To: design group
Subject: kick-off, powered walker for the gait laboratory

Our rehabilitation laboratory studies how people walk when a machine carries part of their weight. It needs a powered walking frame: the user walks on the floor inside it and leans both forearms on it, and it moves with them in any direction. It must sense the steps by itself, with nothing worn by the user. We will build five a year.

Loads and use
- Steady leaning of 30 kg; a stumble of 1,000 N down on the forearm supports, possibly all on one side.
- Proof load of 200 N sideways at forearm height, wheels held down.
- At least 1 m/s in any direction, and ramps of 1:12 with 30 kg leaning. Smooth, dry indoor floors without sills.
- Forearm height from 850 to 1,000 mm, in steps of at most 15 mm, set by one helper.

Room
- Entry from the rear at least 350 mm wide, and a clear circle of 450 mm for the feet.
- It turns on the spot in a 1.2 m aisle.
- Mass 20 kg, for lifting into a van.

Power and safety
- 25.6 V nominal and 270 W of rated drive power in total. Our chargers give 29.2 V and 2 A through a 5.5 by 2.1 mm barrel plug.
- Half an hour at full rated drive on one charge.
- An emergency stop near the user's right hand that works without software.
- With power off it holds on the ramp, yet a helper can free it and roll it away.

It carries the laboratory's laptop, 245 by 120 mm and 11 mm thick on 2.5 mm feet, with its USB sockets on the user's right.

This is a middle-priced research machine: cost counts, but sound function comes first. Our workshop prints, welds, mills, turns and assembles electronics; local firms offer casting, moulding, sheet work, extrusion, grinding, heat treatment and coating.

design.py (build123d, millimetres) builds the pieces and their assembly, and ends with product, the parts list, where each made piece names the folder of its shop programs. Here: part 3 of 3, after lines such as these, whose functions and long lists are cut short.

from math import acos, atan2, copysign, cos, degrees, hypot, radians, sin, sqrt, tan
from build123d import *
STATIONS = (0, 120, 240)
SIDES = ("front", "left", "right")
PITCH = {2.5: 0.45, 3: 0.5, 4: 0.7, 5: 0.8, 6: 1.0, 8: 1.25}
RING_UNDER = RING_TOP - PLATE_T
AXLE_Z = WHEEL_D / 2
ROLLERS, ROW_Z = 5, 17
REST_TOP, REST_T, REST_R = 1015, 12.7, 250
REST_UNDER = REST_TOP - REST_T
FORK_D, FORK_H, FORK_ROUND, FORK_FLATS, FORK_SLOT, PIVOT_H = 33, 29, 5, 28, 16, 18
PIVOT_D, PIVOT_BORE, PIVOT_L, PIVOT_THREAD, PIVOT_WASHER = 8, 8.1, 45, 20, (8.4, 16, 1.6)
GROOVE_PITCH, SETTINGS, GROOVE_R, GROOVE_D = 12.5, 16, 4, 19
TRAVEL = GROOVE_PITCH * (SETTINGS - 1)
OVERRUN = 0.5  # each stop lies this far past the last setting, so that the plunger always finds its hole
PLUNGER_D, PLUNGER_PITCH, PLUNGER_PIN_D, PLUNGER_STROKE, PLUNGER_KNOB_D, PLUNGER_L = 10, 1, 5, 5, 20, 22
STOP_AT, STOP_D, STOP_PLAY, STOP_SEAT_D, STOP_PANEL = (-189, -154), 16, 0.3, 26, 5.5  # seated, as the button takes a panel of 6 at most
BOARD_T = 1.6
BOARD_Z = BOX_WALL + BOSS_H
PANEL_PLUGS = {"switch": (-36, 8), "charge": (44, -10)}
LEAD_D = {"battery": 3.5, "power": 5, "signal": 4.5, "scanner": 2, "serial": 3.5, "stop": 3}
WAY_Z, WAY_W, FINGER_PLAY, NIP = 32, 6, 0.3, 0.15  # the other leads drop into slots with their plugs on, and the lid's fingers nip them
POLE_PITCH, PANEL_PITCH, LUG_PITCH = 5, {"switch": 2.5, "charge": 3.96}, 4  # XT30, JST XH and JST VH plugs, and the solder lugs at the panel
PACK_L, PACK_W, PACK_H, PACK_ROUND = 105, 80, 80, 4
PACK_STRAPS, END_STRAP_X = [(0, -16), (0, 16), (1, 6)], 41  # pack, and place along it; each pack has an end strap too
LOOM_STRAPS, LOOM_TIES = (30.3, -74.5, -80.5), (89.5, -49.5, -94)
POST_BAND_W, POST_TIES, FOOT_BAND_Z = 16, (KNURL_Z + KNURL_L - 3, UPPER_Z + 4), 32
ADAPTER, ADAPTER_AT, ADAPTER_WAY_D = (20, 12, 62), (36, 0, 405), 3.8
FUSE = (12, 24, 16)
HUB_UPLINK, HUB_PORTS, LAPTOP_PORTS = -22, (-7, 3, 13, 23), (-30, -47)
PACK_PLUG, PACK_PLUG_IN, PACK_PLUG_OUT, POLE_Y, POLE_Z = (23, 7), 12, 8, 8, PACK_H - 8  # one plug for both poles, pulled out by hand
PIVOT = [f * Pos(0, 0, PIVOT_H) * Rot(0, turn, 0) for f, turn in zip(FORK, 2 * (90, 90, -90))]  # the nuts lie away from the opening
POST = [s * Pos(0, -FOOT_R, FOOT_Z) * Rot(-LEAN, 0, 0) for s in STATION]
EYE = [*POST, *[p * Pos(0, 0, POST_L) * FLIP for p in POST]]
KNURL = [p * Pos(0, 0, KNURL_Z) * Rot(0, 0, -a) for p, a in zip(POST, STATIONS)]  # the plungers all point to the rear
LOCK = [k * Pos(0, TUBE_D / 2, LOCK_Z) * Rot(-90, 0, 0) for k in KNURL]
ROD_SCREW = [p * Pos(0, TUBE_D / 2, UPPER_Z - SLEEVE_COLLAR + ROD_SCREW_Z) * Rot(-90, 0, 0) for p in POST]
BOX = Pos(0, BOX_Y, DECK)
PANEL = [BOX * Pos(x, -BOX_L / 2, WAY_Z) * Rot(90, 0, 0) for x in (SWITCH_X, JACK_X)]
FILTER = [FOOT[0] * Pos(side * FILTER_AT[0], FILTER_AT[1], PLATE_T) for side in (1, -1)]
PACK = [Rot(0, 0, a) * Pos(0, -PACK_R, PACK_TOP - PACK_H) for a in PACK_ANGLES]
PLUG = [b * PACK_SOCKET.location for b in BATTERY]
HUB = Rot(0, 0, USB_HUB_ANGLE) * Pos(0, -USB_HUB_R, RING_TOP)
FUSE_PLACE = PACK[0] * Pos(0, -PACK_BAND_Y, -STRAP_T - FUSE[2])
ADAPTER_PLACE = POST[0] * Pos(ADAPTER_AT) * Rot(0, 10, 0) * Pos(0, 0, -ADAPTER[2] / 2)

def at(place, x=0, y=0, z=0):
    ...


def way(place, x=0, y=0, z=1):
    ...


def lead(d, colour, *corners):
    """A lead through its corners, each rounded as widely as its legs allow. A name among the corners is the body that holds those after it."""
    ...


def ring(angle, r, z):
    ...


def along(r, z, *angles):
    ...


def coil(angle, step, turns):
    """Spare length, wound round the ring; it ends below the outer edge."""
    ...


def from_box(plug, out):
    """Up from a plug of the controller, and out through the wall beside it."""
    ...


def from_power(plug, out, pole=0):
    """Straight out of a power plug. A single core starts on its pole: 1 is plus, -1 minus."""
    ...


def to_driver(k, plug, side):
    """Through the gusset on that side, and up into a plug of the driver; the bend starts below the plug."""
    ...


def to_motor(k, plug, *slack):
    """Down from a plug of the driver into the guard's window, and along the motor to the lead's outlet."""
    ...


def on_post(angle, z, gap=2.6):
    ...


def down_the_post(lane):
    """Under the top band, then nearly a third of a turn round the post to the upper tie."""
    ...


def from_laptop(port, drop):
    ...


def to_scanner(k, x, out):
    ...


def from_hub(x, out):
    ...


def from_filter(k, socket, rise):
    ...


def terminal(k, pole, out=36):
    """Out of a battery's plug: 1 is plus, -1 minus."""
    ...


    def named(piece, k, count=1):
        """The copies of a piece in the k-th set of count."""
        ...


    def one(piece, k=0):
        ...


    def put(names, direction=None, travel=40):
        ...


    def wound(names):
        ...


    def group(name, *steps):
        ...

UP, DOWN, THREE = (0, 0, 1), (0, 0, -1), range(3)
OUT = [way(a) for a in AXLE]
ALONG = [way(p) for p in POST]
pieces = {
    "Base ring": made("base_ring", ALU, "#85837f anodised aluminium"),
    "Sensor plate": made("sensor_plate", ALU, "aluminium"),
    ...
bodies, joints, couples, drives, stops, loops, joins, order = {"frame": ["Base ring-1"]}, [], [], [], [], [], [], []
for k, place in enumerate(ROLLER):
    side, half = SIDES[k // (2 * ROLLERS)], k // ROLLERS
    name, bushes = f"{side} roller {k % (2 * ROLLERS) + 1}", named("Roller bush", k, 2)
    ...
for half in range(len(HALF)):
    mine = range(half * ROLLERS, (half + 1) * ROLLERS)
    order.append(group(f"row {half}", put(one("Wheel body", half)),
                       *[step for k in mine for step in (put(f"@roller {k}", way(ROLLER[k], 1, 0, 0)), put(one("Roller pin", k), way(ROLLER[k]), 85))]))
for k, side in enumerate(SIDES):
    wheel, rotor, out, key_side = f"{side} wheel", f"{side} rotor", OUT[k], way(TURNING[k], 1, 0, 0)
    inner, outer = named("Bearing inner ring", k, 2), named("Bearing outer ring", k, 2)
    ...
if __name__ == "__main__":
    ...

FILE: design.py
    # Posts. In use all six pivots are clamped, so that ring, posts and rest are one stiff frame: a bolt of grade 10.9 at 30 N m draws both cheeks
    # of a fork onto its eye with 20 kN, which holds 75 N m. To set the height the nuts are eased a quarter turn, and the plungers pulled into their rest position.
    # Three gas springs then carry the rest, and both hands move it. Let go, each pin springs through the rod's wall at the next hole; its knob stands out until it has.
    CLAMPS = [f"{side} {end} clamp" for end in ("foot", "head") for side in SIDES]
    EASED, PULLED = dict.fromkeys(CLAMPS, 90), {f"{side} lock": PLUNGER_STROKE for side in SIDES}
    for k, side in enumerate(SIDES):
        lower, upper, lock, along_post, across = f"{side} lower post", f"{side} upper post", f"{side} lock", ALONG[k], way(POST[k], 1, 0, 0)
        plunger, gas_spring = [one("Plunger body", k), one("Plunger pin", k)], [one("Gas spring cylinder", k), one("Gas spring rod", k)]
        bodies[lower] = [one(p, k) for p in ("Eye", "Eye pin", "Lower tube", "Knurled head", "Plunger body", "Gas spring rod")]
        bodies[upper] = [*[one(p, k) for p in ("Grooved rod", "Stop ring", "Rod sleeve", "Rod washer", "Rod screw", "Upper tube", "Gas spring cylinder")], one("Eye", k + 3), one("Eye pin", k + 3)]
        bodies[lock] = plunger[1:]
        joints += [{"name": f"{side} foot", "type": "hinge", "on": "frame", "moves": lower, "at": at(POST[k]), "axis": across, "after": EASED, "holds_by": [one("Fork", k), one("Eye", k)]},
                   {"name": f"{side} slide", "type": "slide", "on": lower, "moves": upper, "at": at(KNURL[k]), "axis": along_post, "range": [-TRAVEL - OVERRUN, OVERRUN], "after": {**EASED, **PULLED},
                    "holds_by": [one("Plunger pin", k), one("Grooved rod", k)]},
                   {"name": lock, "type": "slide", "on": lower, "moves": lock, "at": at(LOCK[k]), "axis": way(LOCK[k]), "range": [0, PLUNGER_STROKE], "holds_by": plunger}]
        stops += [{"joint": f"{side} slide", "at": OVERRUN, "between": [one("Stop ring", k), one("Knurled head", k)]},
                  {"joint": f"{side} slide", "at": -TRAVEL - OVERRUN, "between": [one("Grooved rod", k), one("Eye", k)]},
                  *[{"joint": lock, "at": stroke, "between": plunger} for stroke in (0, PLUNGER_STROKE)]]
        if k:  # the bolt bears in both cheeks of the fork
            loops += [{"between": [upper, "rest"], "at": at(EYE[k + 3], x), "axis": across} for x in (-FORK_SLOT / 2, FORK_SLOT / 2)]
        else:
            joints.append({"name": "front head", "type": "hinge", "on": upper, "moves": "rest", "at": at(EYE[k + 3]), "axis": across, "after": EASED, "holds_by": [one("Fork", k + 3), one("Eye", k + 3)]})
        joins += [*[[one("Eye pin", n), one("Eye", n), "press"] for n in (k, k + 3)], [one("Stop ring", k), one("Grooved rod", k), "snap"],
                  *[[plug, one("Lower tube", k), "glue"] for plug in (one("Eye", k), one("Knurled head", k))], *[[plug, one("Upper tube", k), "glue"] for plug in (one("Eye", k + 3), one("Rod sleeve", k))]]
        order.append(group(f"post {k}", put(one("Rod sleeve", k)), put(gas_spring, -along_post, 60), put(one("Grooved rod", k), -along_post, 560), put(one("Upper tube", k), along_post, 50),
                           put(one("Rod washer", k), way(ROD_SCREW[k])), put(one("Rod screw", k), way(ROD_SCREW[k])), put(one("Eye", k + 3), along_post), put(one("Eye pin", k + 3), across),
                           put(one("Knurled head", k), -along_post, 300), put(one("Stop ring", k), -along_post, 220), put(one("Lower tube", k), -along_post, 250),
                           put(one("Eye", k), -along_post), put(one("Eye pin", k), across), put(plunger, way(LOCK[k]), 20)))
    for n, clamp in enumerate(CLAMPS):
        bodies[clamp] = [one("Pivot nut", n)]
        joints.append({"name": clamp, "type": "screw", "on": "rest" if n // 3 else "frame", "moves": clamp, "at": at(PIVOT[n]), "axis": -way(PIVOT[n]), "pitch": PITCH[PIVOT_D],
                       "range": [0, 360 * (PIVOT_L - FORK_FLATS) / PITCH[PIVOT_D]], "comes_out": True})
        joins.append([one("Pivot bolt", n), one("Fork", n), "press"])
    bodies["front lower post"] += ["Foot lead band-1", "Post tie-1"]
    bodies["adapter"] = ["Serial adapter-1"]
    joints.append({"name": "adapter", "type": "hinge", "on": "front lower post", "moves": "adapter", "at": at(ADAPTER_PLACE, 0, 0, ADAPTER[2] / 2), "axis": way(ADAPTER_PLACE), "slack": True})
    bodies["front upper post"] += ["Top lead band-1", "Post tie-2"]
    bodies["left upper post"] += ["Post band-1"]
    bodies["rest"] = ["Rest-1", "Laptop tray-1", "Laptop-1", "Stop button-1", "Stop button nut-1", *named("Forearm pad", 0, 2), *named("Tray screw", 0, 4), *named("Tray nut", 0, 4),
                      *named("Fork", 1, 3), *named("Fork screw", 1, 6), *named("Pivot bolt", 1, 3), *named("Pivot washer", 1, 3), *named("Laptop tape", 0, 2)]

    STRAPPED = {**{one("Battery strap", n): k for n, (k, _) in enumerate(PACK_STRAPS)}, **{one("Battery end strap", k): k for k in (0, 1)}}
    LOOM_NAMES = [*named("Loom strap", 0, len(LOOM_STRAPS)), *named("Loom tie", 0, len(LOOM_TIES))]
    POST_STRAPS = {"Top lead band-1": "Upper tube-1", "Foot lead band-1": "Lower tube-1", "Post band-1": "Upper tube-2", "Post tie-1": "Knurled head-1", "Post tie-2": "Upper tube-1"}
    joins += [*[[insert, "Control box-1", "press"] for insert in named("Insert", 0, 10)],  # knurled, and pressed in hot
              *[[pad, "Rest-1", "glue"] for pad in named("Forearm pad", 0, 2)],
              *[[tape, other, "glue"] for tape in named("Laptop tape", 0, 2) for other in ("Laptop tray-1", "Laptop-1")],  # a half is stuck to each, and a hand pulls the halves apart
              *[[board, "Sensor plate-1", "glue"] for board in named("Supply filter", 0, 2)],
              ["USB hub-1", "Base ring-1", "glue"], ["Fuse holder-1", "Battery band-1", "glue"],  # both by self-adhesive hook-and-loop tape
              *[[one("Pack plug", k), one("Battery", k), "press"] for k in (0, 1)],  # held by its contacts
              *[[name, one("Battery", k), "tie"] for k in (0, 1) for name in (*named("Battery band", k, 2), one("Battery girth", k))],
              *[[name, other, "tie"] for name, k in STRAPPED.items() for other in ("Base ring-1", one("Battery girth", k))],
              *[[name, "Base ring-1", "tie"] for name in LOOM_NAMES], *[[name, tube, "tie"] for name, tube in POST_STRAPS.items()]]

    def pivot(n):
        """The nut draws the bolt's ribs in. Once it is nipped up, a post stands by itself."""
        head = way(PIVOT[n])
        return [put(one("Pivot bolt", n), head, 50), put(one("Pivot washer", n), -head, 20), put(one("Pivot nut", n), -head, 20)]

    order += [
        group("box", put("Control box-1"), put(named("Insert", 0, 10), UP, 45)),
        group("rest", put("Rest-1"), put(named("Fork", 1, 3), DOWN, 20), put(named("Fork screw", 1, 6), DOWN), put("Laptop tray-1", UP), put(named("Tray screw", 0, 4), UP, 25),
              put(named("Tray nut", 0, 4), DOWN), put("Stop button-1", UP), put("Stop button nut-1", DOWN), put(named("Forearm pad", 0, 2), UP)),
        *[group(f"pack {k}", put(one("Battery", k)), *wound([*named("Battery band", k, 2), one("Battery girth", k)])) for k in (0, 1)],
        put("Base ring-1"), put(named("Standoff", 0, 12), DOWN, 15), put(named("Driver board", 0, 3), DOWN, 15), put(named("Driver cover", 0, 3), DOWN, 25), put(named("Driver screw", 0, 12), DOWN, 25),
        *[put(f"@drive {k}", DOWN, 60) for k in THREE], put("Sensor plate-1", UP), put(named("Foot plate", 0, 2), UP), put(named("Foot screw", 0, 12), UP),
        *[step for k in THREE for step in (put(f"@wheel {k}", OUT[k], 70), put(one("Hub washer", k), OUT[k]), put(one("Lock washer", k), OUT[k]),
                                          put(one("Hub screw", k), OUT[k], 50), put(one("Wheel cap", k), OUT[k], 25))],
        put("@box", UP), put(named("Box screw", 0, 2), UP, 55), put("Controller board-1", UP), put(named("Controller screw", 0, 6), UP),
        {"put": ["Main switch-1"], "path": [[0, 20, 0], [0, 0, 30]]}, {"put": ["Switch nut-1"], "path": [[0, -16, 0], [0, 0, 30]]},
        {"put": ["Charge socket-1"], "path": [[0, -16, 0], [0, 0, 30]]}, {"put": ["Socket nut-1"], "path": [[0, 14, 0], [0, 0, 30]]}, put("Box lid-1", UP), put(named("Lid screw", 0, 4), UP, 15),
        put(named("Fork", 0, 3), UP), put(named("Fork screw", 0, 6), UP), *[step for k in THREE for step in (put(f"@post {k}", ALONG[k]), *pivot(k))],
        *[put([one("Supply filter", k), *named("Filter socket", k, 2)], UP) for k in (0, 1)], *[put([one("Scanner", k), one("Scanner hood", k)], UP) for k in (0, 1)], put(named("Scanner screw", 0, 4), DOWN, 25),
        put("@rest", UP), *[step for k in THREE for step in pivot(k + 3)], put(named("Laptop tape", 0, 2), UP), put("Laptop-1", UP), put("USB hub-1", UP),
        *[put(f"@pack {k}", DOWN) for k in (0, 1)], *wound([*STRAPPED, *LOOM_NAMES, *POST_STRAPS]), *[put(one("Pack plug", k), way(PLUG[k]), 15) for k in (0, 1)], put("Serial adapter-1", (1, 0, 0)), put("Fuse holder-1", DOWN, 20)]

    # Rails
    #   25.6 V, 20 A fuse   two batteries in series -> fuse holder -> controller, on 2.5 mm2; the charge socket (29.2 V, 2 A) feeds it through a diode
    #   25.6 V, 2 A fuse    through the main switch to the 5 V converter, and on through the stop button to the relay's coil and the three brakes (0.27 A each)
    #   25.6 V switched     the relay's 30 A contact -> three drivers, on 1.5 mm2. Their capacitors are charged through 110 ohm before it closes, and the processor reads this rail to find a welded contact.
    #                       3.5 A rated a motor; a shunt in the motor's lead lets the processor hold it to 9 A, driving or braking, and the driver itself trips at 10 A
    #   5 V, 2 A            scanners (0.5 A each, through a filter), encoders and the 3.3 V regulator of the processor
    # Each motor, brake and encoder plugs into the driver above it; each driver has a power lead, and a signal lead that also brings the brake's supply.
    # The stop button cuts relay, bridges and brakes by itself, whatever the processor does. The scanners reach the laptop through the USB hub, the controller through the serial adapter.
    # On the controller, plugs that are alike have the same pin-out. The two-pole leads differ in series and pitch: scanners JST PH, main switch JST XH, stop button Micro-Fit with a latch, charge socket JST VH.
    BLACK, BLUE, RED, GREY, WHITE = "#151517", "#26324f", "#8c2a2a", "#8d9096", "#d6d6d0"
    LANE, LOW = RING_UNDER - 5, RING_UNDER - 24
    HANK = [(-52, -35, 20), (-54, 32, 26), (36, 30, 30), (36, 54, 26), (-64, 44, 22), (-62, -46, 16), (40, -46, 20)]  # a scanner's spare lead lies round the hub
    cables = [
        lead(LEAD_D["battery"], RED, *terminal(0, 1, 20), at(PACK[0], -PACK_L / 2 - 20, POLE_Y, -9), at(PACK[0], -3, POLE_Y, -9), at(FUSE_PLACE, -3, FUSE[1] / 2, 8)),
        lead(LEAD_D["battery"], RED, at(FUSE_PLACE, 3, FUSE[1] / 2, 8), at(PACK[0], 3, PACK_W / 2 + 18, -9), at(PACK[0], 3, PACK_W / 2 + 16, 63), ring(54, 324, 164), ring(42, 345, 170), ring(29, 345, 172),
             ring(17.5, 335, 168), (104, -266, 168), *from_power("battery", 22, 1)[::-1]),
        lead(LEAD_D["battery"], GREY, *terminal(0, -1, 18), ring(55, 404, 150), ring(50, 408, 150), ring(45, 400, 172), ring(36, 375, 176), ring(30, 375, 176), ring(21, 385, 170), (112, -372, 122), (55, -360, 113),
             (-55, -360, 113), (-96, -384, 110), (-150, -372, 172), *along(394, LANE, -32, -42), *terminal(1, 1, 30)[::-1]),
        lead(LEAD_D["battery"], BLACK, *terminal(1, -1, 30), *along(380, LANE, -42, -32), (-146, -364, 172), (-95, -378, 114), (-55, -354, 113), (55, -354, 113), (122, -362, 122), ring(21, 370, 165),
             (109, -275, 165), *from_power("battery", 27, -1)[::-1]),
        lead(LEAD_D["power"], BLACK, *from_power("left power", 26), ring(21.5, 365, 196), *coil(24, 1.6, 2), ring(28, 386, 148), ring(37, 386, 162), ring(47, 345, 174), *along(331, LANE, 57, 67, 77, 87),
             ring(97, 352, 172), *to_driver(1, "power", -1)),
        lead(LEAD_D["signal"], BLUE, *from_box("left signal", 30), (118, -278, 200), (118, -278, 158), ring(14.5, 402, 152), *along(408, LOW, 24, 33), ring(41, 390, 156), ring(49, 340, 166), *along(323, 171, 57, 67),
             *along(323, LANE, 78, 90), ring(99, 375, 162), *to_driver(1, "signal", -1)),
        lead(LEAD_D["power"], BLACK, *from_power("right power", 26), ring(-26, 335, 203), ring(-31.5, 340, 205), *coil(-33, -1.6, 2), ring(-37, 380, 148), ring(-43, 345, LANE), *along(331, LANE, -54, -65, -76, -86, -96),
             *to_driver(2, "power", 1)),
        lead(LEAD_D["signal"], BLUE, *from_box("right signal", 22), (-128, -270, 205), (-130, -270, 168), ring(-29, 335, 168), ring(-40, 323, 175), *along(323, LANE, -52, -64, -76, -87, -98), ring(-103, 372, 160),
             *to_driver(2, "signal", 1)),
        lead(LEAD_D["power"], BLACK, *from_power("front power", 22), (-104, -275, 175), (-104, -275, 139), (-104, -345, 139), *to_driver(0, "power", -1)),
        lead(LEAD_D["signal"], BLUE, *from_box("front signal", 26), (-114, -280, 200), (-114, -280, 160), (-116, -355, 156), *to_driver(0, "signal", -1)),
        *[lead(3.5, BLACK, *to_motor(k, "motor")) for k in THREE],
        lead(2, RED, *to_motor(0, "brake", (-42, -329, 140), (-110, -322, 132), (-205, -330, 168), (-222, -330, 160), (-172, -330, 56), (-140, -325, 46), (-50, -332, 126))),
        lead(2.5, BLACK, *to_motor(0, "encoder", (70, -335, 138), (128, -345, 112), (100, -348, 60), (66, -346, 68), (50, -332, 126))),
        *[lead(2, RED, *to_motor(k, "brake")) for k in (1, 2)],
        *[lead(2.5, BLACK, *to_motor(k, "encoder")) for k in (1, 2)],
        lead(LEAD_D["serial"], WHITE, *from_laptop(0, 32), *down_the_post(0), "front lower post", at(ADAPTER_PLACE, 0, 0, ADAPTER[2] + 22), "adapter", *[at(ADAPTER_PLACE, 0, 0, z) for z in (ADAPTER[2], ADAPTER[2] / 2, 0)],
             "front lower post", at(ADAPTER_PLACE, 0, 0, -16), on_post(0, POST_TIES[0] + 14), on_post(0, POST_TIES[0] - 25), on_post(10, 200, 20), on_post(25, 90, 24), "frame", *from_box("serial", 16)[::-1]),
        lead(4, GREY, *from_laptop(1, 38), *down_the_post(-25), "front lower post", on_post(-25, POST_TIES[0] + 40), on_post(-25, POST_TIES[0] - 25), on_post(-20, 250, 16), on_post(-25, 130, 3),
             on_post(-25, FOOT_BAND_Z - 16), "frame", (22, -416, 214), (-90, -424, 210), *from_hub(HUB_UPLINK, 30)[::-1]),

        lead(LEAD_D["stop"], BLACK, "rest", (*STOP_AT, REST_UNDER - 18), (*STOP_AT, REST_UNDER - 32), (-140, -215, REST_UNDER - 14), (-60, -278, REST_UNDER - 18), *down_the_post(25)[:-1],
             on_post(25, POST_TIES[1] - 16), on_post(110, POST_TIES[1] - 42, 10), "front lower post", on_post(170, 440, 44), on_post(120, POST_TIES[0] + 55, 12), on_post(25, POST_TIES[0] + 24), on_post(25, POST_TIES[0] - 25), on_post(25, FOOT_BAND_Z + 40), on_post(25, 14), "frame", *from_box("stop", 10)[::-1]),
        lead(3, GREY, *from_hub(HUB_PORTS[3], 20), (-90, -416, 203), (30, -413, 202), *to_scanner(0, -4, 24)),
        lead(3, BLACK, *from_hub(HUB_PORTS[2], 14), *[at(HUB, *spot) for spot in HANK], *to_scanner(1, -12, 18)),
        *[lead(LEAD_D["scanner"], BLACK, *from_box(f"{side} scanner", 16), *from_filter(k, 0, 18)[::-1]) for k, side in enumerate(SIDES[1:])],
        *[lead(LEAD_D["scanner"], BLACK, *from_filter(k, 1, 9), at(FILTER[k], 0, -27, 19), *to_scanner(k, x, 24)) for k, x in enumerate((-12, -4))],
        *[lead(1.5, colour, *[at(place, side * LUG_PITCH / 2, 0, -z) for z in (depth, depth + 6)],
               *[at(BOX, x + side * PANEL_PITCH[plug] / 2, y, z) for z in (WAY_Z - 4, BOARD_Z + BOARD_T)])
          for place, (plug, (x, y)), depth in zip(PANEL, PANEL_PLUGS.items(), (17.5, 13)) for side, colour in ((-1, RED), (1, BLACK))],
    ]

    COURSE = (cos(radians(STATIONS[2])), sin(radians(STATIONS[2])), 0)  # ahead and to the right, the way the right wheel rolls

    def walked(far):
        """The right wheel takes the whole travel. Each other rim takes the share that lies along it, and its rollers the rest."""
        return {"roll": far, **{f"{side} wheel": -degrees(far * cos(radians(a - STATIONS[2])) / AXLE_Z) for side, a in zip(SIDES[:2], STATIONS)}}

    def lowered(by):
        return {f"{side} slide": -by for side in SIDES}

    product = {
        "name": "Active walker on three omni wheels", "yearly": 5, "pieces": pieces, "bodies": bodies, "joins": joins, "joints": joints, "stops": stops, "loops": loops,
        "couples": couples, "drives": drives, "cables": cables, "order": order,
        "tools": [{"on": "Rest-1", "at": (0, 0, REST_TOP), "payload_kg": 30}],  # midway between the forearms
        "carries": [{"on": named("Forearm pad", 0, 2), "newtons": 1000}],
        "rolls": {"along": COURSE, "wheels": [["right wheel", *named("Roller", 2, 2 * ROLLERS)]]},
        "show": [{"move": {**EASED, **PULLED}, "seconds": 0.4}, {"move": lowered(TRAVEL), "seconds": 1}, {"move": lowered(4 * GROOVE_PITCH), "seconds": 0.8},
                 {"move": dict.fromkeys([*EASED, *PULLED], 0), "seconds": 0.4}, {"move": walked(-250), "seconds": 1.2}, {"move": walked(550), "seconds": 2.2}],
        "spec": {"grams": 20000, "volts": 25.6, "watts": 270,
                 "loads": [{"on": "Rest-1", "newtons": 200, "way": (1, 0, 0), "at": ring(60, REST_R, REST_TOP)}]},  # a proof load on the frame, with its wheels held down
    }
